Hi, we've been asked for a desktop screw-fastening robot with two heads. The buyer supplies line builders, who stand it on a bench inside their own guarded cells. An operator loads one side while the other runs, so each side must work by itself, with its own start button. Screws are steel, M1 to M3, and come loose by the bag; an M3 takes up to 0.65 N m for a moment. Screw points spread over 140 mm across by 160 mm front to back, 35 to 100 mm above the face that carries the fixture. Fixtures use M5 screws on a 20 mm grid and two dowels, 6 and 8 mm, 160 mm apart front to back. Fixture and work weigh up to 5 kg a side. Each head should lift 3 kg, screwdriver included.

It must fit within 1,100 wide, 800 deep and 850 mm high, and weigh no more than 100 kg. I want at least 700 mm/s across and front to back, 250 mm/s up and down, and 0.05 mm repeatability at the bit. There is 230 V at the bench, 1 kW at most, and no compressed air. Operators drop screws all day, and none may reach the electrics. Each side needs an emergency stop in reach, to IEC 60204-1: every drive goes dead and no head drops. The cell talks to it by network or RS-232, and the operator needs a screen.

We expect 150 a year, and it should cost us no more than about €6,000 to build. We have CNC mills and lathes, a sheet-metal and welding shop and an assembly hall, with regular suppliers for castings, forgings, mouldings, extrusions, springs, rubber, printed parts and coatings.

# The design

## What has to move, and how hard

I plan for 800 mm/s level and 300 mm/s vertical, at 10 m/s². The masses are estimates.

- Across (X): carriage, lift drive and cover 3 kg, slide 0.5 kg, head 3 kg. 6.5 × 10 + 10 N friction = 75 N.
- Front to back (Y): 5 kg load and 1.8 kg carriage. 6.8 × 10 + 10 = 78 N.
- Lift (Z): 3.5 × (9.8 + 10) = 69 N.
- Running into a stop at full speed: 6.5 × 0.8² / 2 = 2.1 J. A pair of rubber buffers squeezed about 8 mm peaks near 520 N in all.

## Two sides that don't wait for each other

| Choice | Taken | Alternative | Why it loses |
|---|---|---|---|
| Motion | Fixed beam; heads move in X and Z, a table under each in Y | Portal that carries both heads front to back | One Y motion ties the two sides together |
| X and Y drive | Toothed belt, 72 mm a turn | Ball screw of 10 mm lead | 700 mm/s needs 4,200 rpm: servos instead of steppers, against the cost aim |
| Z drive | Ball screw, 10 mm lead | The same belt | Holding 34 N takes 34 × 11.5 = 390 N mm; the screw takes 34 × 10 / 2π = 54 |
| Screw supply | Bought feeder, magnetised bit picks up | Screws blown through a hose | Needs compressed air |
| Frame | Aluminium extrusions | The same sections in steel | Walls, beam and columns gain about 37 kg: 122 kg in all |

The stations are 352 mm apart. Each head travels from 88 to 338 mm off the middle, which covers its table (98 to 254) and the feeder's outlet (307). Heads have no Y motion, so the outlet must lie on the bit's line; slots in the feeder arm give 3 mm of adjustment either way. Y travel is 300 mm.

## One belt drive, used four times

A closed-loop NEMA 23 stepper turns a 24-tooth HTD 3M pulley. 80 N × 11.46 mm = 0.92 N m, about half of its 1.9 N m holding torque. The drive limits peaks to 135 N.

To keep the slack run taut at that peak, the two runs together load the shaft with about 135 N. The motor is bought for 140 N. It is sunk 4 mm into its 10 mm seat; otherwise the 15 mm belt would overhang the 24 mm shaft.

Both heads share two size 15 rails, 70 mm apart. A 3 kg tool, 134 mm ahead of the rails' seat, adds 29 × 134 / 70 = 56 N to each block. Each table runs on one size 20 rail with two blocks; a second rail would need another milled, parallel seat.

## Lifting, pressing and turning the screw

A NEMA 17 motor on a 12 × 10 ball screw gives 0.28 × 2π / 0.010 × 0.9 = 158 N, against 69 N for the load and about 40 N (0.07 N m) to spin up rotor and screw. At stall it reaches about 310 N, which sizes the head's joints. A ball screw runs back under load, so the motor has a spring-applied 0.5 N m brake.

The screwdriver floats 8 mm on a short rail under a spring, which makes up the difference between feed and thread. The spring gives about 11 to 19 N, and some 10 N of hanging weight adds to it. A sensor drops out after about 1 mm. Stopping from 300 mm/s takes 0.3² / (2 × 10) = 4.5 mm, so the remaining 7 mm leaves 2.5 mm, or 8 ms, for sensor and controller to react; their delay has to be checked.

A 100 W servo drives the bit directly: 0.32 N m rated, 0.95 peak. A thrust bearing keeps the push off the servo.

## A gantry that stays put

The columns stand outside the base, dowelled and screwed to its walls, and the beam sits in milled rebates. If both heads accelerate the same way, each column takes 65 N at 389 mm above its upper screws. As a free cantilever with I ≈ 170,000 mm⁴ it bends 65 × 389³ / (3 × 69,000 × 170,000) = 0.11 mm. The beam ties the columns together, so the real sway is less, but it must settle before a screw is driven.

## Dropped screws and dead drives

Each Y bed is a channel closed at both ends. Its lips stand 6 mm above the decks, so screws stay on the deck or in the channel. The electrics lie below, on the floor.

Two stop buttons in series act on a safety relay. It opens two contactors before the 48 V supply and cuts the Z brakes' 24 V, so the brakes close. The same contact drops the drives' enable lines, as the 48 V bus stays charged for a while; how long has to be worked out. The supplies give 600 + 108 = 708 W.

## Pieces and how they are made

| Pieces | Material | Process | What it asks of the shape |
|---|---|---|---|
| Side walls, columns, beam, Y beds, driver sleeves | aluminium 6063-T6 | extruded, milled | One section along the length |
| Saddles, tables, head plates, blocks, fork, clamps, shelves | aluminium 6061-T6 | milled | Open pockets, few set-ups |
| Console, decks, covers, strips, port and rear panels | steel DC01 | laser, brake | Even thickness, reliefs at bends |
| Floor | galvanised steel | laser, brake | Pressed-in nuts |
| Idler straps, chain trays | steel S355 | laser, brake | Inside radius 3 |
| Z covers | ABS | injection moulded | 2.8 wall, 1° draft, 3° shut-offs |
| Chucks, float pins, idler bushes | stainless 303 | turned | Round |
| Float springs | spring steel | coiled | |
| I/O board | FR4 | etched, placed | |

At 150 machines a year, sheet work without tooling suits the cost aim. Extrusion dies replace heavy milling. One mould serves both Z covers, since only the drilled socket hole changes sides.

Rails, ball screws, motors, drives, feeders, supplies, screen and switches are bought.

## Cables

The gantry's leads rise inside the hollow columns. A 17-link drag chain takes four cables to a junction on each head, and the screwdriver's cable arches over to a plug on the cover. The chain's radius of 37.5 is only 6.3 diameters of its thickest cable.

## Assembly and service

1. Fit the electrics to the open floor, then port plate, walls, console and cross members.
2. Build the Y units on the bench and drop them in; add columns, tables and decks.
3. Build the beam with its belts and set it in.
4. Hang the heads, then add chains, covers, screwdrivers and feeders.

The centre deck slides out after four screws, with the tables in place, and opens the way to the fuses, which lie under the middle cross member. Holes in the head's plate line up with the X belt clamp's screws, but the beam's front cover runs between them. It has 3.5 mm of room to come forward, and its folded edges need 6.5 to pass the columns, so the heads come off for a change of X belt.

## Check against the brief

| Target | Verdict |
|---|---|
| 1,100 × 800 × 850 mm | Met: 1,001 wide, about 720 deep with the feeder leads, 756 high |
| 100 kg | To be tested; estimate 85 kg |
| Field 140 × 160 mm | Met: the whole 156 × 180 table |
| Screw points 35 to 100 mm up | Met: bit tip from 28 to 128 mm above the table |
| Fixture interface | Met: M5 grid at 20, dowel holes 6 and 8, 160 apart |
| 5 kg a side, 3 kg a head | Met on estimated masses: 81 N in the ramps, about 3 N of it for the motor's own rotor, against 135 peak; 10 N at steady speed against 80 rated; lift 109 N against 158 |
| 700 and 250 mm/s | To be tested; geared for 800 (667 rpm) and 300 (1,800 rpm), where the steppers' torque curves must show 0.93 and 0.19 N m |
| 0.05 mm | To be tested; one encoder count is 72 / 4,000 = 0.018 mm, to which belt stretch and the bit's run-out must be added |
| M1 to M3, 0.65 N m | Motor torque met: 0.95 peak; the bit fitted is a PH0, too small for M3 and too large for M1, so each head also needs a PH1 and a PH000 with the same shank, which aren't in the model yet; M1 in soft parts missed, since the bit's push may be too much; pick-up to be tested |
| 230 V, 1 kW, no air | Met: 708 W out, about 830 W in at 85 % |
| Dropped screws | To be tested; the top cover's 56 × 36 mm cable opening faces up and must first be closed round the leads |
| Stops, IEC 60204-1 | One each side; the standard asks for a yellow background, which the white console alone would not give, so a yellow ring 50 across is stuck on under each 30 mm mushroom and shows 10 mm all round; the circuit is to be tested |
| Independent sides, screen, network, RS-232 | Met: own axes, feeder and three buttons a side, one for start; 7-inch screen, RJ45 and DE-9 sockets |
| €6,000 | Not costed; steppers, shared belt drives, sheet work and one cover mould serve it; quotes and hours must be added up before release |

Limits, and what stays open:

- The belt's load on the motor shaft has only 5 N in hand. The ramps need 81 N, so the drives' limit and the belts' tension must come down from 135.
- Each head has one block on each X rail, so twist about the vertical rests on the blocks' own length.
- The bit's push of 21 to 29 N may be too much for M1 in soft parts. Before release, a head set up for M1 needs a softer float spring, fitted with the cover and the floating screwdriver off; its force has to be worked out and tested, and the 10 N of hanging weight stays. The model still has only the spring of 11 to 19 N.
- The drag-chain cables bend tightly, so their life needs a test. They must be rated for that radius, or the chain needs a larger one.
- M4 screws are out of reach.

design.py (build123d, millimetres) builds the pieces and their assembly, and ends with product, the parts list, where each made piece names the folder of its shop programs. Its other words: bodies: what moves as one, the first standing still; joins: how the copies of a body hold; joints: a tree, each at 0 in the pose drawn; stops: copies that meet at the end of a range; loops: pins that close a linkage; couples: gears, screws, belts and cables; springs: their two ends; cables: drawn only; order: each copy with the way it comes from, and how far; show: about six seconds of the product at work; yearly: how many are made in a year; spec: the ratings, loads, sizes and flows of such a product; drives: what moves each axis; tools: tool points with their payload. Part 1 of 5:

FILE: design.py
"""Desktop dual-head screw fastening robot: two X carriages, two Z slides with servo screwdrivers, two Y tables.

The pieces of a unit (base, console, Y axis, beam, head, screwdriver, feeder) are drawn about that unit's origin.
"""
import math
from functools import cache

from build123d import *


# ---------------------------------------------------------------- screws and faces
PITCH = {3: 0.5, 4: 0.7, 5: 0.8, 6: 1.0, 8: 1.25}
CLEAR = {3: 3.4, 4: 4.5, 5: 5.5, 6: 6.6, 8: 9.0}
CBORE = {3: 6.5, 4: 8.0, 5: 10.0, 6: 11.0, 8: 14.0}
CAP_HEAD = {3: 5.5, 4: 7.0, 5: 8.5, 6: 10.0, 8: 13.0}
KEY = {3: 2.5, 4: 3.0, 5: 4.0, 6: 5.0, 8: 6.0}
SMALL_KEY = {3: 2.0, 4: 2.5, 5: 3.0}
CLINCH = {3: (4.2, 6.3, 1.5), 4: (5.4, 7.9, 2)}  # self-clinching nuts: hole, body, height
SUNK_HEAD = 2.24  # ISO 10642 head, in thread diameters
LEAD_IN = 0.4
PRESSED, SLIDING, PILOT_UNDER, PILOT_PAST = -0.02, 0.03, 0.2, 0.6  # a dowel's two reamed holes against its diameter; the pilot of a blind one
UP, DOWN, FRONT, BACK, RIGHT, LEFT = (0, 0, 0), (180, 0, 0), (90, 0, 0), (-90, 0, 0), (0, 90, 0), (0, -90, 0)
HALF_TURN = Rot(0, 0, 180)
SIDES = (-1, 1)  # left station, right station


def pair(half, middle=0):
    return middle - half, middle + half


def row(count, pitch, middle=0):
    return tuple(middle + (k - (count - 1) / 2) * pitch for k in range(count))


def oblong(u, v, radius=0):
    return [(a, b, radius) if radius else (a, b) for a, b in ((u[0], v[0]), (u[1], v[0]), (u[1], v[1]), (u[0], v[1]))]


def facing(way, xs, ys, zs):
    """A grid of places whose z axis points out of the face."""
    xs, ys, zs = (v if isinstance(v, tuple) else (v,) for v in (xs, ys, zs))
    return [Location((x, y, z), way) for x in xs for y in ys for z in zs]


def deeper(places, depth):
    return [at * Pos(0, 0, -depth) for at in places]


def within(frames, places):
    return [frame * at for frame in frames for at in places]


# ---------------------------------------------------------------- pose and strokes
X_STROKE, Y_STROKE, Z_STROKE, Z_OVERRUN, FLOAT_STROKE = 250, 300, 100, 2, 8
HEAD_X = (-298, 307)
TABLE_Y = (220, 277)
Z_DOWN = (0, 15)

# ---------------------------------------------------------------- base
FOOT_H, DECK_Z, BASE_X, DECK_X, DEPTH = 15, 168, 383, 355, 564
SHEET, SKIN, BEND_R, GAP = 2, 1.5, 2, 0.2
FLOOR_Z = FOOT_H + SHEET
WEB, BEVEL, SEAM_Y = 12, 8, -12
WEB_X = BASE_X - WEB
LEDGE_X, LEDGE_Z, LEDGE_T = 328, 111, 10  # inner ledges of the side walls
SIDE_SECTION = [
    (WEB_X, FOOT_H), (BASE_X, FOOT_H, 1), (BASE_X, DECK_Z - BEVEL), (BASE_X - BEVEL, DECK_Z), (DECK_X, DECK_Z, 0.5),
    (DECK_X, DECK_Z - LEDGE_T, 0.5), (WEB_X, DECK_Z - LEDGE_T), (WEB_X, LEDGE_Z, 2), (LEDGE_X, LEDGE_Z, 1),
    (LEDGE_X, LEDGE_Z - LEDGE_T, 1), (WEB_X, LEDGE_Z - LEDGE_T, 2), (WEB_X, FLOOR_Z + WEB, 2),
    (LEDGE_X, FLOOR_Z + WEB, 1), (LEDGE_X, FLOOR_Z, 1), (WEB_X, FLOOR_Z)]
MEMBER_T, MEMBER_H = 20, DECK_Z - SHEET - LEDGE_Z  # three cross members
MEMBERS = [Pos(0, MEMBER_T / 2, LEDGE_Z), Pos(0, DEPTH / 2, LEDGE_Z), Pos(0, DEPTH - MEMBER_T / 2, LEDGE_Z) * HALF_TURN]
MEMBER_HOLES = facing(UP, pair(336), 0, MEMBER_H)
MEMBER_DOWELS, FRAME_DOWEL = facing(UP, pair(348), 0, 0), (6, 16)
DECK_EDGE, DECK_CENTRE_X, DECK_SIDE_X = 7, 97, (240, 345)
DECK_YS = pair(DEPTH / 2 - DECK_EDGE)
DECK = Pos(0, DEPTH / 2, DECK_Z)
CENTRE_DECK_HOLES, SIDE_DECK_HOLES = facing(UP, pair(DECK_CENTRE_X), DECK_YS, 0), facing(UP, DECK_SIDE_X, DECK_YS, 0)
FEET = facing(DOWN, pair(340), (70, 520), FOOT_H)
FLOOR_HOLES = facing(DOWN, pair(350), row(4, 150, 250), FOOT_H)
HARNESS_Y, HARNESS_Z = (457, 481), (56, 98)  # window from the base into each column
SIDE_PLUG, SIDE_PLUG_D, SIDE_PLUG_L, GLAND_PITCH = Location((-BASE_X, 246, 122), LEFT), 16, 10, 1.5  # a spare cable entry
NETWORK, NETWORK_W, NETWORK_H, NETWORK_EAR_T = Location((-BASE_X, 306, 121), LEFT), 18, 16, 3
NETWORK_EARS = facing(DOWN, 0, pair(14), -WEB)  # screwed on from inside

# ---------------------------------------------------------------- console: origin in the middle of the screen, z outward
SLOPE, CREST_Y, CREASE_Z, CHIN_Y, SCREEN_Z = 35, -28, 42, -90, 110
CREASE_Y = CREST_Y - (DECK_Z - CREASE_Z) * math.tan(math.radians(SLOPE))
CHIN_ANGLE = math.degrees(math.atan2(CHIN_Y - CREASE_Y, CREASE_Z - FOOT_H))
CONSOLE = Location((0, CREST_Y - (DECK_Z - SCREEN_Z) * math.tan(math.radians(SLOPE)), SCREEN_Z), (90 - SLOPE, 0, 0))
SCREEN_W, SCREEN_H, SCREEN_RIM, WELD_FLANGE = 152, 85, 3, (5.5, 1)
SCREEN_STUDS = facing(DOWN, pair(102.5), pair(51), -SKIN)  # pressed in, their heads flush with the console
BUTTON_D, STOP_D = 19, 22
STOP_RING = (26, 50, 0.5)  # bore, outside, thickness: the yellow background, stuck on round the stop switch's collar
BUTTONS = facing(UP, row(3, 48, -201) + row(3, 48, 201), 0, 0)
STOPS = facing(UP, pair(326), 0, 0)
RECESS_X, RECESS_TOP = (165, 324), 36
BRACKET_W, BRACKET_LEG = 24, 22  # welded behind the console
BRACKETS = within([HALF_TURN, Pos()], facing(UP, DECK_X, pair(44), -SKIN))
BRACKET_HOLE = facing(LEFT, -SHEET, 0, -14)
CORNER_R, TONGUE_Y, TONGUE_Z = 12, 60, 118
GROOVES, GROOVE_W, GROOVE_DEEP, GROOVE_Y = row(4, 17, 40.5), 3, 1.5, -22  # behind the sloping face
CORNER_TOP_HOLE = facing(UP, 366, 28, DECK_Z)
TONGUE_HOLES, TONGUE_SINK = facing(LEFT, DECK_X, 50, (128, 147)), 3
PORT_TOP, PORT_ROOF_Y = 40, -109.8  # the port plate folds forward to the chin, and so closes both recesses
USB_EAR, SERIAL_EAR = 13, 12.5
USB_PORTS, USB_EARS = facing(FRONT, (-281, -210), CHIN_Y, 27), facing(UP, pair(USB_EAR), 0, 0)
SERIAL_PORT, SERIAL_EARS = facing(FRONT, 202, CHIN_Y, 26), facing(UP, pair(SERIAL_EAR), 0, 0)  # D-sub DE-9
ROCKER, ROCKER_CUT = Location((287, CHIN_Y, 24.5), FRONT), (27.5, 12.5)
FRONT_TABS, REAR_TABS, TAB_H = ((-354, -328), (-150, 150), (328, 354)), ((-250, -110), (110, 250)), 25
PORT_PLATE_HOLES = facing(BACK, (-341, -120, 120, 341), CHIN_Y + 2 * SHEET, 29)

# ---------------------------------------------------------------- rear panel and electrics
REAR_Y = DEPTH + SHEET
REAR_WALL_HOLES = facing(BACK, pair(BASE_X - WEB / 2), REAR_Y, (40, 140))
REAR_TAB_HOLES = facing(BACK, (-230, -130, 130, 230), REAR_Y, 32)
FANS, FAN_S, FAN_T = facing(FRONT, pair(50), DEPTH, 66), 80, 25
FAN_HOLES = facing(DOWN, pair(35.75), pair(35.75), 0)
INLET, INLET_CUT = Location((290, REAR_Y, 76), (90, 180, 0)), (27.5, 32)  # IEC 60320 C14
REAR_GLANDS, GLAND_D, GROMMET_D = facing(BACK, pair(305), REAR_Y, 42), 12, 10
FLOOR_EARTH, REAR_EARTH, PORT_EARTH = facing(UP, (268, 300), 500, FLOOR_Z), facing(FRONT, 245, DEPTH, 70), [Location((158, CHIN_Y + SHEET, 25), (-90, 0, 180))]
EARTH_POINTS = FLOOR_EARTH + REAR_EARTH + PORT_EARTH
CONSOLE_EARTH = [Location((285, 45, -SKIN), DOWN) * Rot(0, 0, 90)]  # a weld stud
WALL_EARTH = [Location((side * 340, 515, LEDGE_Z), (0, 0, side * 90)) for side in SIDES]
LUG_SEAT = 0.8
DRIVE_X, DRIVE_Y = {"X": 286, "Z": 205, "spindle": 124, "Y": 43}, 370
DRIVE_SIZE, CONTROLLER_SIZE, RELAY_SIZE = (76, 100, 34), (160, 100, 34), (45, 76, 50)
CONTACTOR_SIZE, FILTER_SIZE, BUS_SIZE, SHUNT_SIZE = (45, 66, 52), (50, 62, 30), (24, 190, 22), (60, 80, 40)
EARTH_BAR_SIZE, EARTH_WAYS = (10, 100, 14), row(10, 10)
EAR, EAR_T = 10, 3
STEPPER_DRIVES = [Pos(s * DRIVE_X[axis], DRIVE_Y, FLOOR_Z) for s in SIDES for axis in "XZY"]
SERVO_DRIVES = [Pos(s * DRIVE_X["spindle"], DRIVE_Y, FLOOR_Z) for s in SIDES]
CONTROLLER, RELAY, CONTACTORS, SHUNT = Pos(-230, 200, FLOOR_Z), Pos(45, 75, FLOOR_Z), facing(UP, (-10, 45), 195, FLOOR_Z), Pos(-90, 195, FLOOR_Z)
FILTER, BUS, EARTH_BAR = Pos(130, 55, FLOOR_Z), Pos(0, 280, FLOOR_Z) * Rot(0, 0, 90), Pos(205, 278, FLOOR_Z) * Rot(0, 0, 90)
MODULES = [*((at, DRIVE_SIZE) for at in STEPPER_DRIVES + SERVO_DRIVES), (CONTROLLER, CONTROLLER_SIZE), (RELAY, RELAY_SIZE),
           *((at, CONTACTOR_SIZE) for at in CONTACTORS), (FILTER, FILTER_SIZE), (BUS, BUS_SIZE), (SHUNT, SHUNT_SIZE), (EARTH_BAR, EARTH_BAR_SIZE)]
MODULE_HOLES = [at * ear for at, size in MODULES for ear in facing(UP, 0, pair(size[1] / 2 + EAR / 2), 0)]
MOTOR_SUPPLY, MOTOR_SUPPLY_SIZE = Pos(205, 190, FLOOR_Z) * HALF_TURN, (225, 124, 41)
LOGIC_SUPPLY, LOGIC_SUPPLY_SIZE = Pos(250, 60, FLOOR_Z) * HALF_TURN, (129, 97, 30)
MOTOR_SUPPLY_HOLES, LOGIC_SUPPLY_HOLES = facing(DOWN, pair(75), pair(25), 0), facing(DOWN, pair(52.5), pair(38.5), 0)
TERMINAL_PITCH, TERMINAL_STEP, TERMINAL_Z = 9.5, 17, 18
BOARD_L, BOARD_W, BOARD_T, STANDOFF_H = 180, 100, 1.6, 8
BOARD = Pos(-110, 70, FLOOR_Z + STANDOFF_H)
BOARD_HOLES, BOARD_HOLE_D = facing(UP, row(3, BOARD_L / 2 - 5), pair(30), BOARD_T), 3.2
BOARD_PLUGS = {
    **dict(zip(("head 1", "X home 1", "Y home 1", "feeder 1", "head 2", "X home 2", "Y home 2", "feeder 2"), ((x, 42) for x in row(8, 19)))),
    **dict(zip((*(f"button {k}" for k in range(1, 7)), "fan 1", "fan 2"), ((x, -42) for x in row(8, 19)))),
    "supply": (82, 0), "controller": (-81, 0)}
FAN_PLUG_PITCH = 2  # JST PH, which the JST XH plugs of buttons and sensors don't fit
AIR_SLOTS = facing(DOWN, row(32, 14), -45, FOOT_H)

# ---------------------------------------------------------------- belt drive, alike on X and Y: origin on the rails' seat
SEAT_T = 10
BELT_PITCH, BELT_W, BELT_Z, BELT_BACK, BELT_LAND, TOOTH_H = 3, 15, 8.5, 0.8, 0.38, 1.15  # HTD 3M
PULLEY_TEETH, PULLEY_FLANGE, PULLEY_FACE, PULLEY_RIM = 24, 26, 16.5, 1.2
PULLEY_R = PULLEY_TEETH * BELT_PITCH / (2 * math.pi)
PULLEY_Z = pair(PULLEY_FACE / 2 + PULLEY_RIM, BELT_Z)
PULLEY_SCREWS = [Location((0, 7.5, BELT_Z), BACK), Location((8, 0, BELT_Z), RIGHT)]  # under the teeth, in reach between the belt's runs; the first on the shaft's flat
MOTOR_S, MOTOR_L, MOTOR_PILOT, MOTOR_FLANGE, ENCODER_L = 56.4, 76, 38.1, 5, 18  # NEMA 23
MOTOR_FACE, MOTOR_SHAFT, MOTOR_POCKET, MOTOR_POCKET_R = -6, 24, 60, 5  # sunk in a pocket, so that the belt runs near the motor's bearing
MOTOR_HOLES = facing(DOWN, pair(23.57), pair(23.57), MOTOR_FACE)
# The idler stands on a strap, which a jack screw draws toward the tension block; a T-nut behind the seat then locks it
STRAP_W, STRAP_X, STRAP_Z, STRAP_R, IDLER_TRAVEL = 22, (-21, 13), (-3.5, 15.5), 3, 6
STRAP_POCKET, STRAP_POCKET_W, STRAP_POCKET_R = (STRAP_X[0] - SHEET - IDLER_TRAVEL / 2, STRAP_X[1] + IDLER_TRAVEL / 2), 28, 4.5
T_SLOT_W, T_SLOT_L, T_NUT = 6, 20, (10, 5.7, 4, 8)  # DIN 508: foot, tongue, height of the foot, height
TENSION_X, TENSION_W, TENSION_H, JACK_Z = (-37, -27), 26, 13, 8
TENSION_HOLES, JACK, STRAP_NUT = facing(UP, sum(TENSION_X) / 2, pair(8), TENSION_H), Location((TENSION_X[0], 0, JACK_Z), LEFT), Location((STRAP_X[0], 0, JACK_Z), RIGHT)
B688, B608 = (8, 10.6, 11.0, 16, 5), (8, 12.5, 13.1, 22, 7)  # bore, inner ring, inside of the outer ring, outside, width
IDLER_FOOT, (IDLER_SEAT, IDLER_TOP) = STRAP_Z[0] + SHEET, pair(B688[4], BELT_Z)
BUSH_BORE, BUSH_SEAT, BUSH_SHOULDER = 5.2, B688[0] - 0.01, IDLER_SEAT - IDLER_FOOT
BUSH_L = IDLER_TOP - IDLER_FOOT - 0.2  # short of the inner rings, so that the washer clamps them
BUSH_OUTSIDE = [(BUSH_SEAT - 0.6, BUSH_L), (BUSH_SEAT, BUSH_L - 0.3), (BUSH_SEAT, BUSH_SHOULDER), (10.4, BUSH_SHOULDER), (10.4, 1.2), (14, 1.2), (14, 0)]
CLAMP_L, CLAMP_H, CLAMP_BACK, JAW_T, JAW_HEEL, JAW_PINCH = 18, 27, -9, 4, 11, 0.2
TOOTH_GAPS, GAP_W, GAP_DEEP = row(CLAMP_L // BELT_PITCH + 1, BELT_PITCH), 2, TOOTH_H + 0.1  # round gaps as in an HTD 3M pulley, which take the belt's teeth whole
CLAMP_FACE, JAW_FACE = PULLEY_R - BELT_LAND, PULLEY_R + BELT_BACK - JAW_PINCH
CLAMP_HOLES = facing(UP, pair(5), -3.5, 0)
JAW_HOLES = facing(BACK, pair(4.5), JAW_FACE + JAW_T, -7)
SENSOR_L, SENSOR_OUT, SENSOR_PITCH = 30, 3.3, 0.5  # an M5 sensor, set 0.7 to 1.3 from its steel target
X_BUFFER, Y_BUFFER, Z_BUFFER = (15, 20, 4, 10), (20, 20, 6, 18), (15, 15, 4, 10)  # the pad's diameter and height, the stud's thread and length
# profile rails: width, height, hole pitch, screw, counterbore, its depth; blocks: length, steel length, width, height, gap, holes, screw, depth
RAIL_20, BLOCK_20 = (20, 17.5, 60, 5, 9.5, 8.5), (77.5, 50.5, 44, 30, 4.6, (36, 32), 5, 6)
RAIL_15, BLOCK_15 = (15, 15, 60, 4, 7.5, 5.3), (61.4, 39.4, 34, 28, 4.3, (26, 26), 4, 5)
MINI_RAIL_15, MINI_BLOCK_15 = (15, 10, 40, 3, 6, 4.5), (42.1, 26.7, 32, 16, 4, (20, 25), 3, 4)
MINI_RAIL_12, MINI_BLOCK_12 = (12, 8, 25, 3, 6, 4.5), (34.7, 21.7, 27, 13, 3, (15, 20), 3, 3.5)


def rail_holes(rail, length):
    return facing(UP, row(int((length - 14) // rail[2]) + 1, rail[2]), 0, 0)


def block_holes(kind):
    return facing(UP, pair(kind[5][0] / 2), pair(kind[5][1] / 2), kind[3])


# ---------------------------------------------------------------- Y axis: origin on the bed's floor, in its middle, x toward the rear
STATION_X, BED_Z, BED_W = 176, 141, 106
# The bed is a closed channel that catches dropped screws: the decks lie on its walls, and its lips stand above them
BED_INSIDE, BED_WALL_Z, BED_LIP_T, BED_LIP_Z = 47, DECK_Z - SHEET - BED_Z, 3, 33
BEDS = [Pos(s * STATION_X, DEPTH / 2, BED_Z) * Rot(0, 0, 90) for s in SIDES]
CARRIAGES = [bed * Pos(y - DEPTH / 2, 0, 0) for bed, y in zip(BEDS, TABLE_Y)]
BED_SCREW_Y = 41
BED_HOLES = facing(UP, row(3, (DEPTH - MEMBER_T) / 2), pair(BED_SCREW_Y), 0)
BED_DOWELS = facing(UP, pair((DEPTH - MEMBER_T) / 2), 0, -SEAT_T)
Y_RAIL_L, Y_RAIL_Y, Y_BELT_Y, Y_SPAN = 480, 16, -20.5, 414
Y_DATUM, DATUM_RIB = Y_RAIL_Y + RAIL_20[0] / 2, 3  # the rail lies against a milled rib
BED_WALL = [(BED_INSIDE, 0), (BED_INSIDE, BED_LIP_Z, 0.5), (BED_INSIDE + BED_LIP_T, BED_LIP_Z, 0.5), (BED_INSIDE + BED_LIP_T, BED_WALL_Z), (BED_W / 2, BED_WALL_Z, 0.5), (BED_W / 2, -SEAT_T, 0.5)]
BED_SECTION = [(Y_DATUM, 0), (Y_DATUM, DATUM_RIB), (Y_DATUM + DATUM_RIB, DATUM_RIB, 0.5), (Y_DATUM + DATUM_RIB, 0), *BED_WALL, *((-y, *rest) for y, *rest in BED_WALL[::-1])]
Y_RAIL, Y_BLOCKS = Pos(0, Y_RAIL_Y, 0), facing(UP, pair(41.25), Y_RAIL_Y, 0)
Y_MOTOR = Pos(226, Y_BELT_Y, 0)
Y_IDLER = Y_MOTOR * Pos(-Y_SPAN, 0, 0)
Y_SENSOR = Pos(205, 33, 0)
Y_SADDLE_Z, Y_SADDLE_T, Y_SADDLE_W = BLOCK_20[3], 10, 80
Y_CLAMP = Pos(0, Y_BELT_Y, Y_SADDLE_Z) * HALF_TURN
CHEEK_L, CHEEK_T, CHEEK_H, CHEEK_Y, CHEEK_PITCH = 70, 10, 19, 56.5, 40
LIP_GROOVE_W, LIP_GROOVE_DEEP = 6, 4  # under the saddle's wings
TABLE_L, TABLE_W, TABLE_T = 180, 156, 8
TABLE_Z = Y_SADDLE_Z + Y_SADDLE_T + CHEEK_H
TABLE_HOLES = facing(UP, pair(CHEEK_PITCH / 2), pair(CHEEK_Y), TABLE_T)
TABLE_GRID, FIXTURE_DOWELS = facing(UP, row(8, 20), row(7, 20), TABLE_T), list(zip(facing(UP, pair(80), 10, TABLE_T), (6, 8)))  # unlike, so that a fixture goes on one way
TABLE_DOWELS, TABLE_DOWEL, TABLE_DOWEL_IN = facing(DOWN, 0, pair(CHEEK_Y), 0), (4, 30), 4  # from the saddle through each cheek into the table
STRIP_W, STRIP_Z, STRIP_H = 100, 56, 13
DECK_SLOT = STRIP_W + 0.6
CAP_R, CAP_ROUND, CAP_TONGUE = 12, 10, 14
CAP_PLAY = 0.3  # on each side of the tongue, for the strip's bends and the powder on both
CAP_POCKET, CAP_POCKET_R = CAP_R + CAP_TONGUE + 4, 5.5
CAPS = [Pos(-DEPTH / 2, 0, 0), HALF_TURN * Pos(-DEPTH / 2, 0, 0)]
CAP_TOP = STRIP_Z - 2 * SKIN
CAP_HOLES, CAP_SINK = facing(UP, CAP_R + CAP_TONGUE / 2, pair(25), CAP_TOP), 11
CAP_BUFFER = facing(RIGHT, CAP_R + CAP_TONGUE, 0, Y_SADDLE_Z + Y_SADDLE_T / 2)  # the saddle meets it end on
Y_SADDLE_L = DEPTH - Y_STROKE - 2 * (CAP_R + CAP_TONGUE + Y_BUFFER[1])
STRIP_HOLES = [*facing(FRONT, CAP_R + 5, -STRIP_W / 2, 47), *facing(BACK, CAP_R + 5, STRIP_W / 2, 47)]

# ---------------------------------------------------------------- columns and beam: the beam's origin is the middle of its seat, z forward
COLUMN_T, COLUMN_Y, COLUMN_R, GANTRY_Z, BEAM_H, BEAM_X = 29, (399, 501), 1.5, 585, 112, 400
COLUMN_X = BASE_X + COLUMN_T
BEAM_Z, SEAT_Y, POST_Y = GANTRY_Z - BEAM_H / 2, 440, 415
COLUMN_VOID_X, COLUMN_VOID_Y = (BASE_X + 2.5, BEAM_X), (429, 483)  # cable way
COLUMN_SECTION, COLUMN_VOID = oblong((BASE_X, COLUMN_X), COLUMN_Y, COLUMN_R), oblong(COLUMN_VOID_X, COLUMN_VOID_Y, 2)
COLUMN_HOLES, COLUMN_SINK = facing(RIGHT, COLUMN_X, (417, 492), (46, 140)), 8
COLUMN_DOWELS, COLUMN_DOWEL = facing(RIGHT, BASE_X, 417, 66) + facing(RIGHT, BASE_X, 492, 125), (8, 20)  # the wall is masked under the column, metal on metal
SPARE_HOLES = facing(RIGHT, COLUMN_X, (419, 473), (361, 398))
BEAM_HOLES = facing(RIGHT, COLUMN_X, (442, 456), pair(48, BEAM_Z))
BEAM = Location((0, SEAT_Y, BEAM_Z), FRONT)
BEAM_DEEP, BOSS_DEEP, BOSS_H, FLANGE_T, LIP, LIP_T, LIP_CUT = COLUMN_Y[1] - SEAT_Y, 21, 16, 8, 24, 3, 9
X_RAIL_L, X_RAIL_Y, X_MOTOR_X, X_SPAN = 760, 35, 370, 315
X_DATUM, DATUM_H = X_RAIL_Y + RAIL_15[0] / 2, 3.5  # each rail lies against a milled shoulder
BEAM_SECTION = [
    (BEAM_H / 2, DATUM_H, 0.5), (X_DATUM, DATUM_H), (X_DATUM, 0), (-X_DATUM, 0), (-X_DATUM, DATUM_H),
    (LIP_T - BEAM_H / 2, DATUM_H, 1), (LIP_T - BEAM_H / 2, LIP, 1), (-BEAM_H / 2, LIP, 1), (-BEAM_H / 2, -BEAM_DEEP, 1),
    (FLANGE_T - BEAM_H / 2, -BEAM_DEEP, 1), (FLANGE_T - BEAM_H / 2, -BOSS_DEEP, 1), (BOSS_H - BEAM_H / 2, -BOSS_DEEP, 1), (BOSS_H - BEAM_H / 2, -SEAT_T, 1),
    (BEAM_H / 2 - BOSS_H, -SEAT_T, 1), (BEAM_H / 2 - BOSS_H, -BOSS_DEEP, 1), (BEAM_H / 2 - FLANGE_T, -BOSS_DEEP, 1), (BEAM_H / 2 - FLANGE_T, -BEAM_DEEP, 1),
    (BEAM_H / 2, -BEAM_DEEP, 1)]
END_NOTCH_X, MID_NOTCH_X, NOTCH_DEEP = 366, 46, BOSS_DEEP + 1  # cable ways in the flanges
X_WAIST, X_BUFFER_Y, X_BUFFER_Z = 50, 12, 32.5  # the saddle's waist meets a pair of buffers end on
X_OUTER = BASE_X - X_BUFFER[1] - X_WAIST / 2
X_INNER = X_OUTER - X_STROKE
X_RAILS = facing(UP, 0, pair(X_RAIL_Y), 0)
X_MOTORS = [Pos(-X_MOTOR_X, 0, 0) * HALF_TURN, Pos(X_MOTOR_X, 0, 0)]
X_IDLERS = [at * Pos(-X_SPAN, 0, 0) for at in X_MOTORS]
POST_BUFFERS = facing(LEFT, BASE_X, SEAT_Y - X_BUFFER_Z, pair(X_BUFFER_Y, BEAM_Z))
# The middle stop stands astride the tensioners, and keeps the heads' plugs apart; pads on its two bars steady the front cover
BRIDGE_X, BRIDGE_Y, BRIDGE_Z, BRIDGE_BAR, BRIDGE_LEG = X_INNER - X_WAIST / 2 - X_BUFFER[1], (15, 27), (23, 39.5), 13, 15
BRIDGE_BUFFERS = facing(LEFT, -BRIDGE_X, pair(X_BUFFER_Y), X_BUFFER_Z) + facing(RIGHT, BRIDGE_X, pair(X_BUFFER_Y), X_BUFFER_Z)
BRIDGE_HOLES = facing(DOWN, pair(BRIDGE_X - BRIDGE_BAR / 2), pair(sum(BRIDGE_Y) / 2), -SEAT_T)
COVER_PADS, COVER_PAD = facing(DOWN, pair(BRIDGE_X - BRIDGE_BAR / 2), 0, BRIDGE_Z[1]), (10, 2)
X_SENSORS = facing(UP, pair(334), 22.7, 0)
SADDLES = [BEAM * Pos(x, 0, 0) for x in HEAD_X]
X_SADDLE_W, X_SADDLE_H, X_SADDLE_T, X_SADDLE_Z, LUG_H, LUG_T = 70, 140, 10, BLOCK_15[3], 12, 18
RIM_GROOVE = 5  # beside each lug, for the front cover's folded edges
X_CLAMP = Pos(0, 0, X_SADDLE_Z)
LUG_Y = (X_SADDLE_H - LUG_H + 1) / 2
LUG_HOLES, LUG_DOWELS, LUG_DOWEL = facing(DOWN, pair(27), pair(LUG_Y), X_SADDLE_Z), facing(DOWN, -12, pair(LUG_Y), X_SADDLE_Z), (6, 24)
FRONT_COVER_X, FRONT_COVER_RIM, FRONT_COVER_R = 403, 8, 1.5 * SKIN
FRONT_COVER_HOLES = facing(FRONT, pair(397), COLUMN_Y[0] - SKIN, pair(38, BEAM_Z))
TOP_Z = GANTRY_Z + SHEET
POST_TOP_HOLES, BEAM_TOP_HOLES = facing(UP, pair(397), 406, TOP_Z), facing(UP, (-391, -130, 130, 391), 468, TOP_Z)
BACK_X, BACK_Y, BACK_TOP_Y, BACK_FOOT_Y, BACK_FOOT_X = 401, 545, 514, 486, 360  # the box over the X motors
BACK_TOP_HOLES = facing(UP, pair(357), 524, TOP_Z)
BACK_FOOT_HOLES = facing(DOWN, row(3, 330), 493, GANTRY_Z - BEAM_H - SKIN)
CHAIN_PITCH, CHAIN_LINKS, CHAIN_R, CHAIN_H, CHAIN_W, CHAIN_WALL, CHAIN_PIN, CHAIN_BEND = 25, 17, 37.5, 19, 40, 2.5, 9, 40
CHAIN_Y, CHAIN_X, CHAIN_OFFSET, CHAIN_FOOT, CHAIN_FOOT_T, CHAIN_SCREW_X = 494, 58, 21, 30, 3, 21
CHAINS = [Pos(-CHAIN_X, CHAIN_Y, TOP_Z) * HALF_TURN, Pos(CHAIN_X, CHAIN_Y, TOP_Z)]
CHAIN_HOLES = facing(UP, -CHAIN_SCREW_X, pair(8), 0)

# ---------------------------------------------------------------- head: origin on the back plate's front face, level with the beam's middle
PLATE_W, PLATE_T, PLATE_Z = 92, 8, (-107, 135)
# The face stands proud round shallow pockets. The rail and the ball screw's supports are pushed against the left shoulders, which put them in line; the room is on the right
LAND, POCKET_ROOM, POCKET_R = 1, 0.3, 3
HEAD_Y = SEAT_Y - X_SADDLE_Z - LUG_T - PLATE_T
HEADS = [Pos(x, HEAD_Y, BEAM_Z) for x in HEAD_X]
SLIDES = [head * Pos(0, 0, -down) for head, down in zip(HEADS, Z_DOWN)]
SADDLE_IN_HEAD = Location((0, SEAT_Y - HEAD_Y, 0), FRONT)
UPRIGHT = Rot(*FRONT) * Rot(0, 0, 90)  # a rail on the plate, running upward
Z_RAIL_X, Z_RAIL_L = -27, 200
Z_DATUM = Z_RAIL_X - MINI_RAIL_15[0] / 2  # one shoulder for rail and motor mount
Z_RAIL = Pos(Z_RAIL_X, 0, 0) * UPRIGHT
Z_BLOCKS = within([Z_RAIL], facing(UP, pair(21.95, Z_STROKE / 2), 0, 0))
Z_SENSOR = Location((-39, 0, 82), FRONT)
SCREW_X, SCREW_Y, SCREW_D, SCREW_LEAD, THREAD_Z = 12, -22, 12, 10, (-97, 59)  # ball screw
SCREW = Pos(SCREW_X, SCREW_Y, 0)
THRUST_TOP, THRUST_PROUD, FOOT_FLOAT = THREAD_Z[1] + 2 * B608[4], 0.25, 0.5  # the retainer clamps the upper bearings; the lower one floats
FOOT_BLOCK_Z, BEARING_BLOCK_Z, MOUNT_Z = (-106, -96), (56, THRUST_TOP - THRUST_PROUD), (110, 120)
BEARING_BLOCK_W, BEARING_BLOCK_FRONT, RETAINER_BORE = 38, -17, 18
# Each support's sides and screws, from the ball screw's axis; foot block and motor mount reach out to carry a buffer
SUPPORT_X = {FOOT_BLOCK_Z: (-14, 28), BEARING_BLOCK_Z: pair(BEARING_BLOCK_W / 2), MOUNT_Z: (Z_DATUM - SCREW_X, 21.5)}
SUPPORT_HOLES = {z: facing(BACK, tuple(SCREW_X + x for x in xs), PLATE_T, sum(z) / 2)
                 for z, xs in ((FOOT_BLOCK_Z, (-7, 7, 21)), (BEARING_BLOCK_Z, pair(7)), (MOUNT_Z, (Z_RAIL_X - SCREW_X, -7, 7)))}
Z_BUFFERS = [Pos(32.5, SCREW_Y, FOOT_BLOCK_Z[1]), Location((Z_RAIL_X, -23, MOUNT_Z[0]), DOWN)]  # nut holder and slide meet them end on
Z_CLEAR = Z_BUFFER[1] + Z_OVERRUN
RETAINER_HOLES = facing(UP, pair(14.5), pair(12.5), THRUST_TOP + SHEET)
COUPLING_Z, DRIVE_END_Z = (81, 106), (80, 92)
LOCK_NUT_H = 6.5
COUPLING_SCREWS = [Location((0, 8.5, 85), BACK), Location((0, 8, 102), BACK)]  # each on a flat
Z_MOTOR_S, Z_MOTOR_L, Z_BRAKE_L, Z_MOTOR_PILOT = 42.3, 48, 40, 22  # NEMA 17
Z_MOTOR_HOLES = facing(DOWN, pair(15.5), pair(15.5), MOUNT_Z[0])
SLIDE_X, SLIDE_T, SLIDE_Z = pair(17, Z_RAIL_X), 10, (-86, MOUNT_Z[0] - Z_CLEAR)
SLIDE_Y = -MINI_BLOCK_15[3] - SLIDE_T
NUT_D, NUT_L, NUT_FLANGE, NUT_FLATS, NUT_FLANGE_T, HOLDER_H, HOLDER_X, ARM_Y = 24, 40, 40, 30, 10, 18, 39, -38
HOLDER_Z = pair(HOLDER_H / 2, FOOT_BLOCK_Z[1] + Z_CLEAR + Z_STROKE + HOLDER_H / 2)
NUT_HOLES = [Rot(0, 0, a) * Pos(16, 0, HOLDER_Z[1] + NUT_FLANGE_T) for a in (45, 135, 225, 315)]
HOLDER_HOLES = facing(FRONT, pair(8, Z_RAIL_X), ARM_Y, sum(HOLDER_Z) / 2)  # tightened last, so that the holder takes its line from the ball screw
FLOAT_X, FLOAT_RAIL_L = -22, 50  # sprung slide
FLOAT_RAIL, FLOAT_BLOCK = Pos(FLOAT_X, SLIDE_Y, -54) * UPRIGHT, Pos(FLOAT_X, SLIDE_Y, -58) * UPRIGHT
CARRIER_T, CARRIER_X, CARRIER_Z = 8, (-37, 22), (-100, -24)
CARRIER_Y = SLIDE_Y - MINI_BLOCK_12[3] - CARRIER_T
PIN = Pos(-4, CARRIER_Y + CARRIER_T / 2, CARRIER_Z[1])
# A steel flag on the float pin lies over the sensor, and lifts away from it: the signal drops after 1 of float, and nothing can crush the sensor
FLAG_Z, FLAG_W, FLAG_GAP, FLAG_REACH = HOLDER_Z[1] + 3.2, 8, 1, 12
FLOAT_SENSOR, FLOAT_SENSOR_HOLE = (PIN * Pos(FLAG_REACH, 0, z - CARRIER_Z[1]) for z in (FLAG_Z - FLAG_GAP - SENSOR_OUT, HOLDER_Z[1]))
# The sensor's lead hangs in a rolling loop beside the nut holder, between a P-clip on the holder and one on the back plate
CLIP_D, CLIP_W, CLIP_T, CLIP_LEGS, CLIP_BEND, CLIP_HOLE, CLIP_REACH, CLIP_END = 3, 10, 1.2, 2.6, 1, 4.4, 9.5, 14.5
CLIP_EYE, CLIP_SCREW = Pos(0, 0, CLIP_T + CLIP_D / 2), Pos(CLIP_REACH, 0, 0)
HOLDER_CLIP, PLATE_CLIP = Location((HOLDER_X, -34, sum(HOLDER_Z) / 2), RIGHT) * Rot(0, 0, 90), Location((42.5, -LAND, 88), FRONT) * HALF_TURN
LOOP_Z, LOOP_R = -43, 15  # the loop's lowest point with the slide at the top; it sinks half as far as the slide
SPRING_L, SPRING_D, SPRING_WIRE, SPRING_FREE, SPRING_COILS = HOLDER_Z[0] - CARRIER_Z[1], 8.5, 0.9, 55, 14
PIN_D, PIN_M, PIN_STUD, PIN_L, PIN_THREAD, PIN_RELIEF, PIN_COLLAR = 6, 4, 8, 75, 14, (3, 1.5), SPRING_L - FLOAT_STROKE
PIN_SHANK = [(PIN_M - 1, PIN_L), (PIN_M, PIN_L - 0.5), (PIN_M, PIN_COLLAR), (PIN_D, PIN_COLLAR)]
PIN_FOOT = [(PIN_M - 1, -PIN_STUD), (PIN_M, 0.5 - PIN_STUD), (PIN_M, 0), (PIN_D, 0)]
BIT_Y, SEAT_Z, FORK_W, FORK_NECK, FORK_GAP = -80, (-84, -74), 64, 50, 24
FORK_HOLES, FORK_DOWELS = facing(BACK, pair(7), CARRIER_Y + CARRIER_T, sum(SEAT_Z) / 2), facing(FRONT, pair(16), CARRIER_Y, sum(SEAT_Z) / 2)
GUIDE_W, GUIDE_T, GUIDE_Z, GUIDE_FOOT, GUIDE_TIP = 22, 5, -160, 6, 10
GUIDE_HOLES, GUIDE_DOWEL = facing(FRONT, pair(5.5), CARRIER_Y - GUIDE_T, -95), facing(FRONT, 0, CARRIER_Y, -88.5)  # its top butts on the fork
SMALL_DOWEL, SMALL_DOWEL_OUT = (4, 12), 5  # these put the bit in the middle of its guide
COVER_W, COVER_WALL, COVER_Z, COVER_FRONT, COVER_BACK, COVER_STEP = 98, 2.8, (-109, 227), -56, 84, 134
COVER_CROWN, COVER_CORNER, COVER_STRAIGHT, COVER_DRAFT = 5, 11, 110, 1  # its width holds at the screws
COVER_SHUT_OFF = 3  # its lower edge and the underside of its head lean so far, where the mould's halves shut on each other
TAPER, SHUT_OFF = (math.tan(math.radians(angle)) for angle in (COVER_DRAFT, COVER_SHUT_OFF))
COVER_LEAN, COVER_NOSE, COVER_BROW, COVER_EDGE = 6, 20, 22, 4  # the front leans back toward the top, and rounds into it
NOTCH_W, NOTCH_Z, VENTS, VENT_Z, VENT_SWEEP, VENT_W = 56, -49, row(3, 11, -24), (144, 204), 7, 2.5
SPOT_D, SPOT_X = 6.4, COVER_W / 2 - 0.3  # flat seats for the screws
COVER_HOLES = [at for way, x in ((LEFT, -SPOT_X), (RIGHT, SPOT_X)) for at in facing(way, x, PLATE_T / 2, (-95, 18, 129))]
SOCKET_Y, SOCKET_Z, SOCKET_D, PLUG_OUT, PLUG_L = 64, 178, 17, 14, 30
COVER_SOCKETS = [Pos(-side * (COVER_W / 2 + (SOCKET_Y - PLATE_T / 2) * TAPER), SOCKET_Y, SOCKET_Z) * Rot(0, 0, side * COVER_DRAFT) * Rot(0, -90 * side, 0) for side in SIDES]
TRAY_Z, TRAY_W, TRAY_NECK, TRAY_FOOT, TRAY_R = TOP_Z + 2 * CHAIN_R - BEAM_Z, 90, 24, 104, 3
TRAY_HOLES = facing(BACK, pair(39), PLATE_T + SHEET, 112)
HOOD_Y, HOOD_FOOT_W, HOOD_FOOT_Y, HOOD_LOW = COVER_BACK - 1, 34, 66, 151  # the plate that closes the cover at the back
HOOD_HOLES = facing(UP, pair(9), 72.5, TRAY_Z + SHEET)
JUNCTION_X, JUNCTION_Y, JUNCTION_SIZE, LEAD_HOLE = 30, 40, (30, 24, 18), (-8, 26)
JUNCTION_SEATS, JUNCTION_HOLES = facing(UP, pair(JUNCTION_X), JUNCTION_Y, TRAY_Z), facing(UP, 0, pair(JUNCTION_SIZE[1] / 2 + EAR / 2), 0)
TRAY_NUTS = within([Pos(CHAIN_OFFSET, CHAIN_Y - HEAD_Y, TRAY_Z)], CHAIN_HOLES) + deeper(HOOD_HOLES, SHEET)

# ---------------------------------------------------------------- screwdriver: origin on the bit's axis, in the sleeve's lower end
DRIVER_W, DRIVER_D, DRIVER_R, SLEEVE_L, END_T, LID_T, SERVO_S, SERVO_L, SERVO_PILOT = 58, 44, 5, 97, 6, 5, 40, 84, 30
DRIVER = Pos(0, BIT_Y, SEAT_Z[1] + END_T)
DRIVERS = within(SLIDES, [DRIVER])
PORT_X, PORT_Y = pair(24.5), pair(16)
SLEEVE_VOID = [(20.5, -20.4, 0.5), (20.5, -11, 1), (27, -11, 2), (27, 11, 2), (20.5, 11, 1), (20.5, 20.4, 0.5)]  # one half
END_BOSS, DRIVER_DOWELS = 3, facing(DOWN, pair(23.5), 0, -END_T)  # the boss carries the servo and centres the sleeve
SERVO_HOLES = [Rot(0, 0, a) * Pos(23, 0, 0) for a in (45, 225)]  # 46 bolt circle of a 40 mm servo
SERVO_FLANGE, SERVO_SHAFT = 5, 25
CHUCK_D, CHUCK_NOSE_D, CHUCK_Z, CHUCK_FLOOR, CHUCK_BORES = 22, 16, (-47, -7), END_BOSS - SERVO_SHAFT - 1, (8.02, 4.02)  # for the servo's shaft and the bit
F8_16, F8_WASHER = (8, 16, 5), 1.5  # thrust ball bearing between chuck and driver end, which takes the push off the servo
CHUCK_HUB = [(14.4, CHUCK_Z[1]), (15, CHUCK_Z[1] - 0.3), (15, -15), (CHUCK_D - 1, -15), (CHUCK_D, -15.5), (CHUCK_D, -31.5)]
CHUCK_NOSE = [(11, CHUCK_Z[0]), (12, CHUCK_Z[0] + 0.5), (12, -40), (CHUCK_NOSE_D - 1, -40), (CHUCK_NOSE_D, -39.5), (CHUCK_NOSE_D, -32), (CHUCK_D - 1, -32), CHUCK_HUB[-1]]
CHUCK_SCREW_Z, BIT_SCREW_Z, BIT_D, BIT_Z, BIT_TIP = -19, -36, 4, (-125, -25), 28
# Two pins cross the chuck's bore: the bit butts on the first, and passes the second only with its flat to the set screw
BIT_FLAT, CHUCK_PIN_D, CHUCK_PIN_L = 1.5, 2.5, 16
CHUCK_PINS = facing(RIGHT, 0, 0, BIT_Z[1] + CHUCK_PIN_D / 2) + facing(RIGHT, 0, BIT_FLAT + SLIDING + CHUCK_PIN_D / 2, BIT_Z[1] - 3)
CHUCK_TAPS = ((Location((0, CHUCK_D / 2, CHUCK_SCREW_Z), BACK), 4), (Location((0, CHUCK_NOSE_D / 2, BIT_SCREW_Z), BACK), 3))
GLAND_H, BOOT_H = 7, 82

# ---------------------------------------------------------------- feeder and shelf: origin in the middle of the shelf's top, x outward
SHELF_L, SHELF_W, SHELF_T, SHELF_X, SHELF_Z = 213, 130, 8, 394, 189
SHELVES = [Pos(-SHELF_X, HEAD_Y + BIT_Y, SHELF_Z) * HALF_TURN, Pos(SHELF_X, HEAD_Y + BIT_Y, SHELF_Z)]
ARM_S, ARM_SPAN, ARM_PITCH, ARM_BOLT_Y = 18, (182, 500), 24, (417, 489)
ARM_SHIFT = 6  # slots under the washers, by which the feeder's outlet is set on the bit's line
ARM_Z = SHELF_Z - SHELF_T - ARM_S / 2
ARM_HOLES = facing(RIGHT, COLUMN_X + ARM_S, ARM_BOLT_Y, ARM_Z)
SHELF_HOLES = facing(UP, COLUMN_X + ARM_S / 2 - SHELF_X, pair(2 * ARM_PITCH), 0)
FEEDER_X, FEEDER_W, FEEDER_Z, FEEDER_STEP, FEEDER_NOSE, FEEDER_R = (-98, 97), 104, (7, 142), -25, 71, 9
HOPPER_X, OUTLET_X = (6, 68), -87
FEEDER_OUTLINE = [(FEEDER_X[0], FEEDER_Z[0]), (FEEDER_X[1], FEEDER_Z[0]), (FEEDER_X[1], FEEDER_Z[1], FEEDER_R), (FEEDER_STEP, FEEDER_Z[1], FEEDER_R),
                  (FEEDER_STEP, FEEDER_NOSE), (FEEDER_X[0], FEEDER_NOSE)]
FEEDER_SCREWS = [Location((x, side * FEEDER_W / 2, z), FRONT if side < 0 else BACK)
                 for x, z in ((74, 135), (-13, 135), (-18, 81), (-50, 65), (-92, 33), (91, 30), (73, 15), (-64, 15)) for side in SIDES]
FEEDER_KNOB, FEEDER_SWITCH = Pos(78, -22, FEEDER_Z[1]), Location((FEEDER_X[1], -30, 45), RIGHT)
FEEDER_JACKS = [shelf * Pos(46, side * FEEDER_W / 2, 20) for shelf, side in zip(SHELVES, SIDES)]  # in the rear sides
FEEDER_HOLES = facing(DOWN, (55, 80), 0, -SHELF_T)
STOP_L, STOP_T, STOP_H, STOP_X, STIFFENER_X, STIFFENER_T = 64, 10, 29, -28, (-78, 2), 10
SIDE_STOPS = facing(UP, STOP_X, pair((FEEDER_W + STOP_T) / 2 + GAP), 0)
END_STOP, END_STOP_SIZE = Pos(SHELF_L / 2 - 4.5, 0, 0), (9, 56, 14)
STOP_HOLES, END_STOP_HOLES = facing(DOWN, pair(20), 0, 0), facing(DOWN, 0, pair(18), 0)


# ================================================================ features
def block(x, y, z, mode=Mode.ADD):
    """A box between limits."""
    with Locations([(sum(x) / 2, sum(y) / 2, sum(z) / 2)]):
        Box(abs(x[1] - x[0]), abs(y[1] - y[0]), abs(z[1] - z[0]), mode=mode)


def outline(points):
    """A face through corners (u, v) or (u, v, radius)."""
    face = Face(Wire.make_polygon([p[:2] for p in points]))
    for u, v, radius in (p for p in points if len(p) == 3):
        face = face.fillet_2d(radius, [face.vertices().sort_by_distance((u, v, 0))[0]])
    return face


def mirrored(half):
    """The whole of an outline that is alike on both sides of u = 0."""
    return [*half, *((-u, *rest) for u, *rest in reversed(half))]


def stadium(centres, width):
    """A slot's face, along x."""
    a, r = centres / 2, width / 2
    return Face(Wire([Edge.make_line((-a, -r), (a, -r)), Edge.make_three_point_arc((a, -r), (a + r, 0), (a, r)),
                      Edge.make_line((a, r), (-a, r)), Edge.make_three_point_arc((-a, r), (-a - r, 0), (-a, -r))]))


def prism(points, axis, span, mode=Mode.ADD):
    """An outline extruded along X (drawn in y, z), Y (in x, z) or Z (in x, y)."""
    plane, way = {"X": (Plane.YZ.offset(span[0]), (1, 0, 0)), "Y": (Plane.XZ.offset(-span[0]), (0, 1, 0)), "Z": (Plane.XY.offset(span[0]), (0, 0, 1))}[axis]
    extrude(plane * outline(points), amount=span[1] - span[0], dir=way, mode=mode)


def turned(profile, places=(Pos(),), mode=Mode.ADD):
    """A profile of (diameter, z) revolved about the z axis of each place."""
    section = Face(Wire.make_polygon([(d / 2, 0, z) for d, z in profile]))
    with Locations(*places):
        add(Solid.revolve(section, 360, Axis.Z), mode=mode)


def rod(d, z, places=(Pos(),), mode=Mode.ADD):
    turned([(0, z[0]), (d, z[0]), (d, z[1]), (0, z[1])], places, mode)


def hexagon(flats, z, mode=Mode.ADD):
    prism([(flats / math.sqrt(3) * math.cos(k * math.pi / 3), flats / math.sqrt(3) * math.sin(k * math.pi / 3)) for k in range(6)], "Z", z, mode)


def window(places, width, height, depth, radius=0):
    tool = Solid.extrude(outline(oblong(pair(width / 2), pair(height / 2), radius)), (0, 0, -depth))
    with Locations(*places):
        add(tool, mode=Mode.SUBTRACT)


def slot(places, length, width, depth):
    with Locations(*places):
        add(Solid.extrude(stadium(length - width, width), (0, 0, -depth)), mode=Mode.SUBTRACT)


def drill(places, d, depth):
    rod(d, (-depth, 0), places, Mode.SUBTRACT)


def seat(places, d, depth):
    """A bore with a lead-in chamfer."""
    turned([(0, 0), (d + 2 * LEAD_IN, 0), (d, -LEAD_IN), (d, -depth), (0, -depth)], places, Mode.SUBTRACT)


def blind_seat(places, d, depth, point=118):
    """A blind reamed hole, with its pilot and the drill's point under it."""
    pilot, drilled = round(d - PILOT_UNDER, 1), depth + PILOT_PAST
    seat(places, d, depth)
    turned([(0, 0), (pilot, 0), (pilot, -drilled), (0, -drilled - pilot / 2 / math.tan(math.radians(point / 2)))], places, Mode.SUBTRACT)


def tap(places, m, depth, through=False):
    """A metric thread; a blind one has its tap drill and the drill's point under it."""
    core, drilled = m - PITCH[m], depth + 2 * PITCH[m]
    blind = [(core, -depth), (core, -drilled), (0, -drilled - 0.3 * core)]
    turned([(0, 0), (m, 0), (m, -depth), *([(0, -depth)] if through else blind)], places, Mode.SUBTRACT)


def clinch_hole(places, m, depth=SHEET):
    drill(places, CLINCH[m][0], depth)


def counterbore(places, m, depth, sink=None):
    sink = sink or m + 0.5
    turned([(0, 0), (CBORE[m], 0), (CBORE[m], -sink), (CLEAR[m], -sink), (CLEAR[m], -depth), (0, -depth)], places, Mode.SUBTRACT)


def countersink(places, m, depth):
    rim = SUNK_HEAD * m
    turned([(0, 0), (rim, 0), (CLEAR[m], (CLEAR[m] - rim) / 2), (CLEAR[m], -depth), (0, -depth)], places, Mode.SUBTRACT)

def flange(start, end, onward, fold, leg, t, angle=90, radius=BEND_R):
    """A bend and its leg. Start and end lie on the inside of the sheet, where the bend begins; the leg is its straight length."""
    start, along, fold = Vector(start), Vector(end) - Vector(start), Vector(fold)
    hinge = Axis(start + fold * radius, Vector(onward).cross(fold))
    edge = Face(Wire.make_polygon([start, start + along, start + along - fold * t, start - fold * t]))
    way = Vector(onward) * math.cos(math.radians(angle)) + fold * math.sin(math.radians(angle))
    add([Solid.revolve(edge, angle, hinge), Solid.extrude(edge.rotate(hinge, angle), way * leg)])


def on_side(places, side):
    return [at for at in places if at.position.X * side > 0]


def mirror_places(places):
    """The like of the right side's places on the left."""
    return [Location(Plane((-p.X, p.Y, p.Z), z_dir=(-way.X, way.Y, way.Z))) for p, way in ((at.position, at.z_axis.direction) for at in places)]


def behind(places, depth):
    """The far side of a wall, where a nut sits; at no depth, the face that mates with this one."""
    return within(deeper(places, depth), [Rot(*DOWN)])


def seen_from(frame, places):
    return within([frame.inverse()], places)


def round_edge(a, b, inward, top, radius):
    """Takes a quarter round off the edge from a to b; inward and top are the ways from the edge into the piece's two faces."""
    a, inward, top = Vector(a), Vector(inward), Vector(top)
    middle = a + (inward + top) * radius * (1 - math.sqrt(0.5))
    rim = [a + inward * radius, a + inward * radius - top, a - inward - top, a + top * radius - inward, a + top * radius]
    wire = Wire([*(Edge.make_line(p, q) for p, q in zip(rim, rim[1:])), Edge.make_three_point_arc(rim[-1], middle, rim[0])])
    add(Solid.extrude(Face(wire), Vector(b) - a), mode=Mode.SUBTRACT)


# ================================================================ base
@cache
def make_right_wall():
    with BuildPart() as wall:
        prism(SIDE_SECTION, "Y", (SEAM_Y, DEPTH))
        prism(oblong(HARNESS_Y, HARNESS_Z, 5.5), "X", (WEB_X, BASE_X), Mode.SUBTRACT)
        tap(deeper(COLUMN_HOLES, COLUMN_T), 6, WEB, through=True)
        seat(COLUMN_DOWELS, COLUMN_DOWEL[0] + PRESSED, WEB)
        seat(on_side(within(MEMBERS, MEMBER_DOWELS), 1), FRAME_DOWEL[0] + PRESSED, LEDGE_T)
        tap(on_side(WALL_EARTH, 1), 4, LEDGE_T, through=True)
        tap(on_side(deeper(within(MEMBERS, MEMBER_HOLES), MEMBER_H), 1), 6, LEDGE_T, through=True)
        tap(on_side(deeper(FEET, SHEET), 1), 8, WEB, through=True)
        tap(on_side(deeper(FLOOR_HOLES, SHEET), 1), 4, WEB, through=True)
        tap(on_side(deeper(REAR_WALL_HOLES, SHEET), 1), 4, 10)
        tap(deeper(TONGUE_HOLES, WEB_X - DECK_X), 4, 8.2)
        countersink(CORNER_TOP_HOLE, 4, LEDGE_T)
    return wall.part


@cache
def make_left_wall():
    with BuildPart() as wall:
        add(make_right_wall().mirror(Plane.YZ))
        drill([SIDE_PLUG], SIDE_PLUG_D, WEB)  # M16 x 1.5
        window([NETWORK], NETWORK_H, NETWORK_W, WEB, 3)
        tap(within([NETWORK], NETWORK_EARS), 3, 6.5)
    return wall.part


def corner_edges():
    """The console's slope and chin in (y, z), each with the way into the base."""
    slope, chin = math.radians(SLOPE), math.radians(CHIN_ANGLE)
    return [(Vector(CREST_Y, DECK_Z), Vector(CREASE_Y, CREASE_Z), Vector(math.cos(slope), -math.sin(slope))),
            (Vector(CREASE_Y, CREASE_Z), Vector(CHIN_Y, FOOT_H), Vector(math.cos(chin), math.sin(chin)))]


def corner_grooves():
    """The ends of the grooves in (y, z): parallel to the slope, they stop short of the chin and the floor."""
    (crest, crease, inward), (_, _, off_chin) = corner_edges()
    down, lines = (crease - crest).normalized(), []
    for offset in GROOVES:
        start = crest + inward * offset
        start += down * (GROOVE_Y - start.X) / down.X
        to_chin = (GROOVES[0] - (start - crease).dot(off_chin)) / down.dot(off_chin)
        lines.append((start, start + down * min(to_chin, (FOOT_H + 9 - start.Y) / down.Y)))
    return lines


@cache
def make_right_corner():
    under = DECK_Z - LEDGE_T
    with BuildPart() as corner:
        prism([(SEAM_Y, FOOT_H), (SEAM_Y, DECK_Z), (CREST_Y, DECK_Z, BEND_R + SKIN), (CREASE_Y, CREASE_Z, BEND_R + SKIN), (CHIN_Y, FOOT_H)], "X", (DECK_X, BASE_X))
        # The tongue lies inside the side wall, with a relief at its root
        prism([(SEAM_Y, TONGUE_Z - 8), (SEAM_Y, TONGUE_Z, 6), (TONGUE_Y, TONGUE_Z, 3), (TONGUE_Y, under, 3), (SEAM_Y + 14, under),
               (SEAM_Y + 14, under - 8, 6), (SEAM_Y, under - 8, 6), (SEAM_Y, under), (SEAM_Y - 2, under), (SEAM_Y - 2, TONGUE_Z - 8)], "X", (DECK_X, WEB_X))
        for a, b, inward in corner_edges():
            reach = (b - a).normalized() * 2 * CORNER_R
            round_edge((BASE_X, *tuple(a - reach)[:2]), (BASE_X, *tuple(b + reach)[:2]), (0, inward.X, inward.Y), (-1, 0, 0), CORNER_R)
        prism([(BASE_X + 1, DECK_Z - BEVEL - 1), (BASE_X + 1, DECK_Z + 1), (BASE_X - BEVEL - 1, DECK_Z + 1)], "Y", (CREASE_Y, 0), Mode.SUBTRACT)
        for a, b in corner_grooves():
            middle = (a + b) / 2
            slot([Location(Plane((BASE_X, middle.X, middle.Y), (0, b.X - a.X, b.Y - a.Y), (1, 0, 0)))], (b - a).length + GROOVE_W, GROOVE_W, GROOVE_DEEP)
        counterbore(TONGUE_HOLES, 4, WEB_X - DECK_X, TONGUE_SINK)
        tap(deeper(CORNER_TOP_HOLE, LEDGE_T), 4, 12)
        tap(on_side(deeper(within(within([CONSOLE], BRACKETS), BRACKET_HOLE), SHEET), 1), 4, 10)
    return corner.part


@cache
def make_left_corner():
    with BuildPart() as corner:
        add(make_right_corner().mirror(Plane.YZ))
    return corner.part


@cache
def make_cross_member():
    notch_z = BED_Z - SEAT_T - LEDGE_Z
    with BuildPart() as member:
        block(pair(DECK_X - GAP), pair(MEMBER_T / 2), (0, MEMBER_H))
        for side in SIDES:
            block(pair(BED_W / 2 + GAP, side * STATION_X), pair(MEMBER_T), (notch_z, MEMBER_H), Mode.SUBTRACT)
            tap(facing(UP, pair(BED_SCREW_Y, side * STATION_X), 0, notch_z), 5, 13)
            tap(facing(UP, tuple(side * x for x in (DECK_CENTRE_X, *DECK_SIDE_X)), DECK_EDGE - MEMBER_T / 2, MEMBER_H), 3, 8)
        counterbore(MEMBER_HOLES, 6, MEMBER_H)
        blind_seat(facing(UP, pair(STATION_X), 0, notch_z), FRAME_DOWEL[0] + PRESSED, FRAME_DOWEL[1] / 2, point=140)
        blind_seat(behind(MEMBER_DOWELS, 0), FRAME_DOWEL[0] + SLIDING, FRAME_DOWEL[1] / 2 + 1, point=140)
    return member.part


@cache
def make_floor():
    front, rear = CHIN_Y + 2 * SHEET + BEND_R, DEPTH - SHEET - BEND_R
    with BuildPart() as floor:
        prism(mirrored([(DECK_X - GAP, front), (DECK_X - GAP, SEAM_Y + GAP), (WEB_X - GAP, SEAM_Y + GAP), (WEB_X - GAP, rear)]), "Z", (FOOT_H, FLOOR_Z))
        for tabs, y, way in ((FRONT_TABS, front, -1), (REAR_TABS, rear, 1)):
            for a, b in tabs:
                flange((a, y, FLOOR_Z), (b, y, FLOOR_Z), (0, way, 0), (0, 0, 1), TAB_H - BEND_R, SHEET)
        slot([at * Rot(0, 0, 90) for at in AIR_SLOTS], 50, 5, SHEET)
        drill(FEET, CLEAR[8], SHEET)
        drill(FLOOR_HOLES + PORT_PLATE_HOLES + deeper(within([MOTOR_SUPPLY], MOTOR_SUPPLY_HOLES), -SHEET), CLEAR[4], SHEET)
        drill(deeper(within([LOGIC_SUPPLY], LOGIC_SUPPLY_HOLES), -SHEET), CLEAR[3], SHEET)
        drill(FLOOR_EARTH, 4, SHEET)
        clinch_hole(MODULE_HOLES + deeper(REAR_TAB_HOLES, SHEET), 4)
        clinch_hole(deeper(within([BOARD], BOARD_HOLES), BOARD_T + STANDOFF_H), 3)
    return floor.part


@cache
def make_port_plate():
    half, top = DECK_X - GAP, PORT_TOP - SHEET - BEND_R
    with BuildPart() as plate:
        block(pair(half), (CHIN_Y, CHIN_Y + SHEET), (FOOT_H, top))
        flange((-half, CHIN_Y, top), (half, CHIN_Y, top), (0, 0, 1), (0, -1, 0), CHIN_Y - BEND_R - PORT_ROOF_Y, SHEET)
        window(USB_PORTS, 15, 8, SHEET, 1)  # USB type A
        window(SERIAL_PORT, 18.4, 10.4, SHEET, 2.5)
        window([ROCKER], *ROCKER_CUT, SHEET)
        drill(within(USB_PORTS, USB_EARS) + within(SERIAL_PORT, SERIAL_EARS), CLEAR[3], SHEET)
        drill(PORT_EARTH, 4, SHEET)
        clinch_hole(deeper(PORT_PLATE_HOLES, SHEET), 4)
    return plate.part
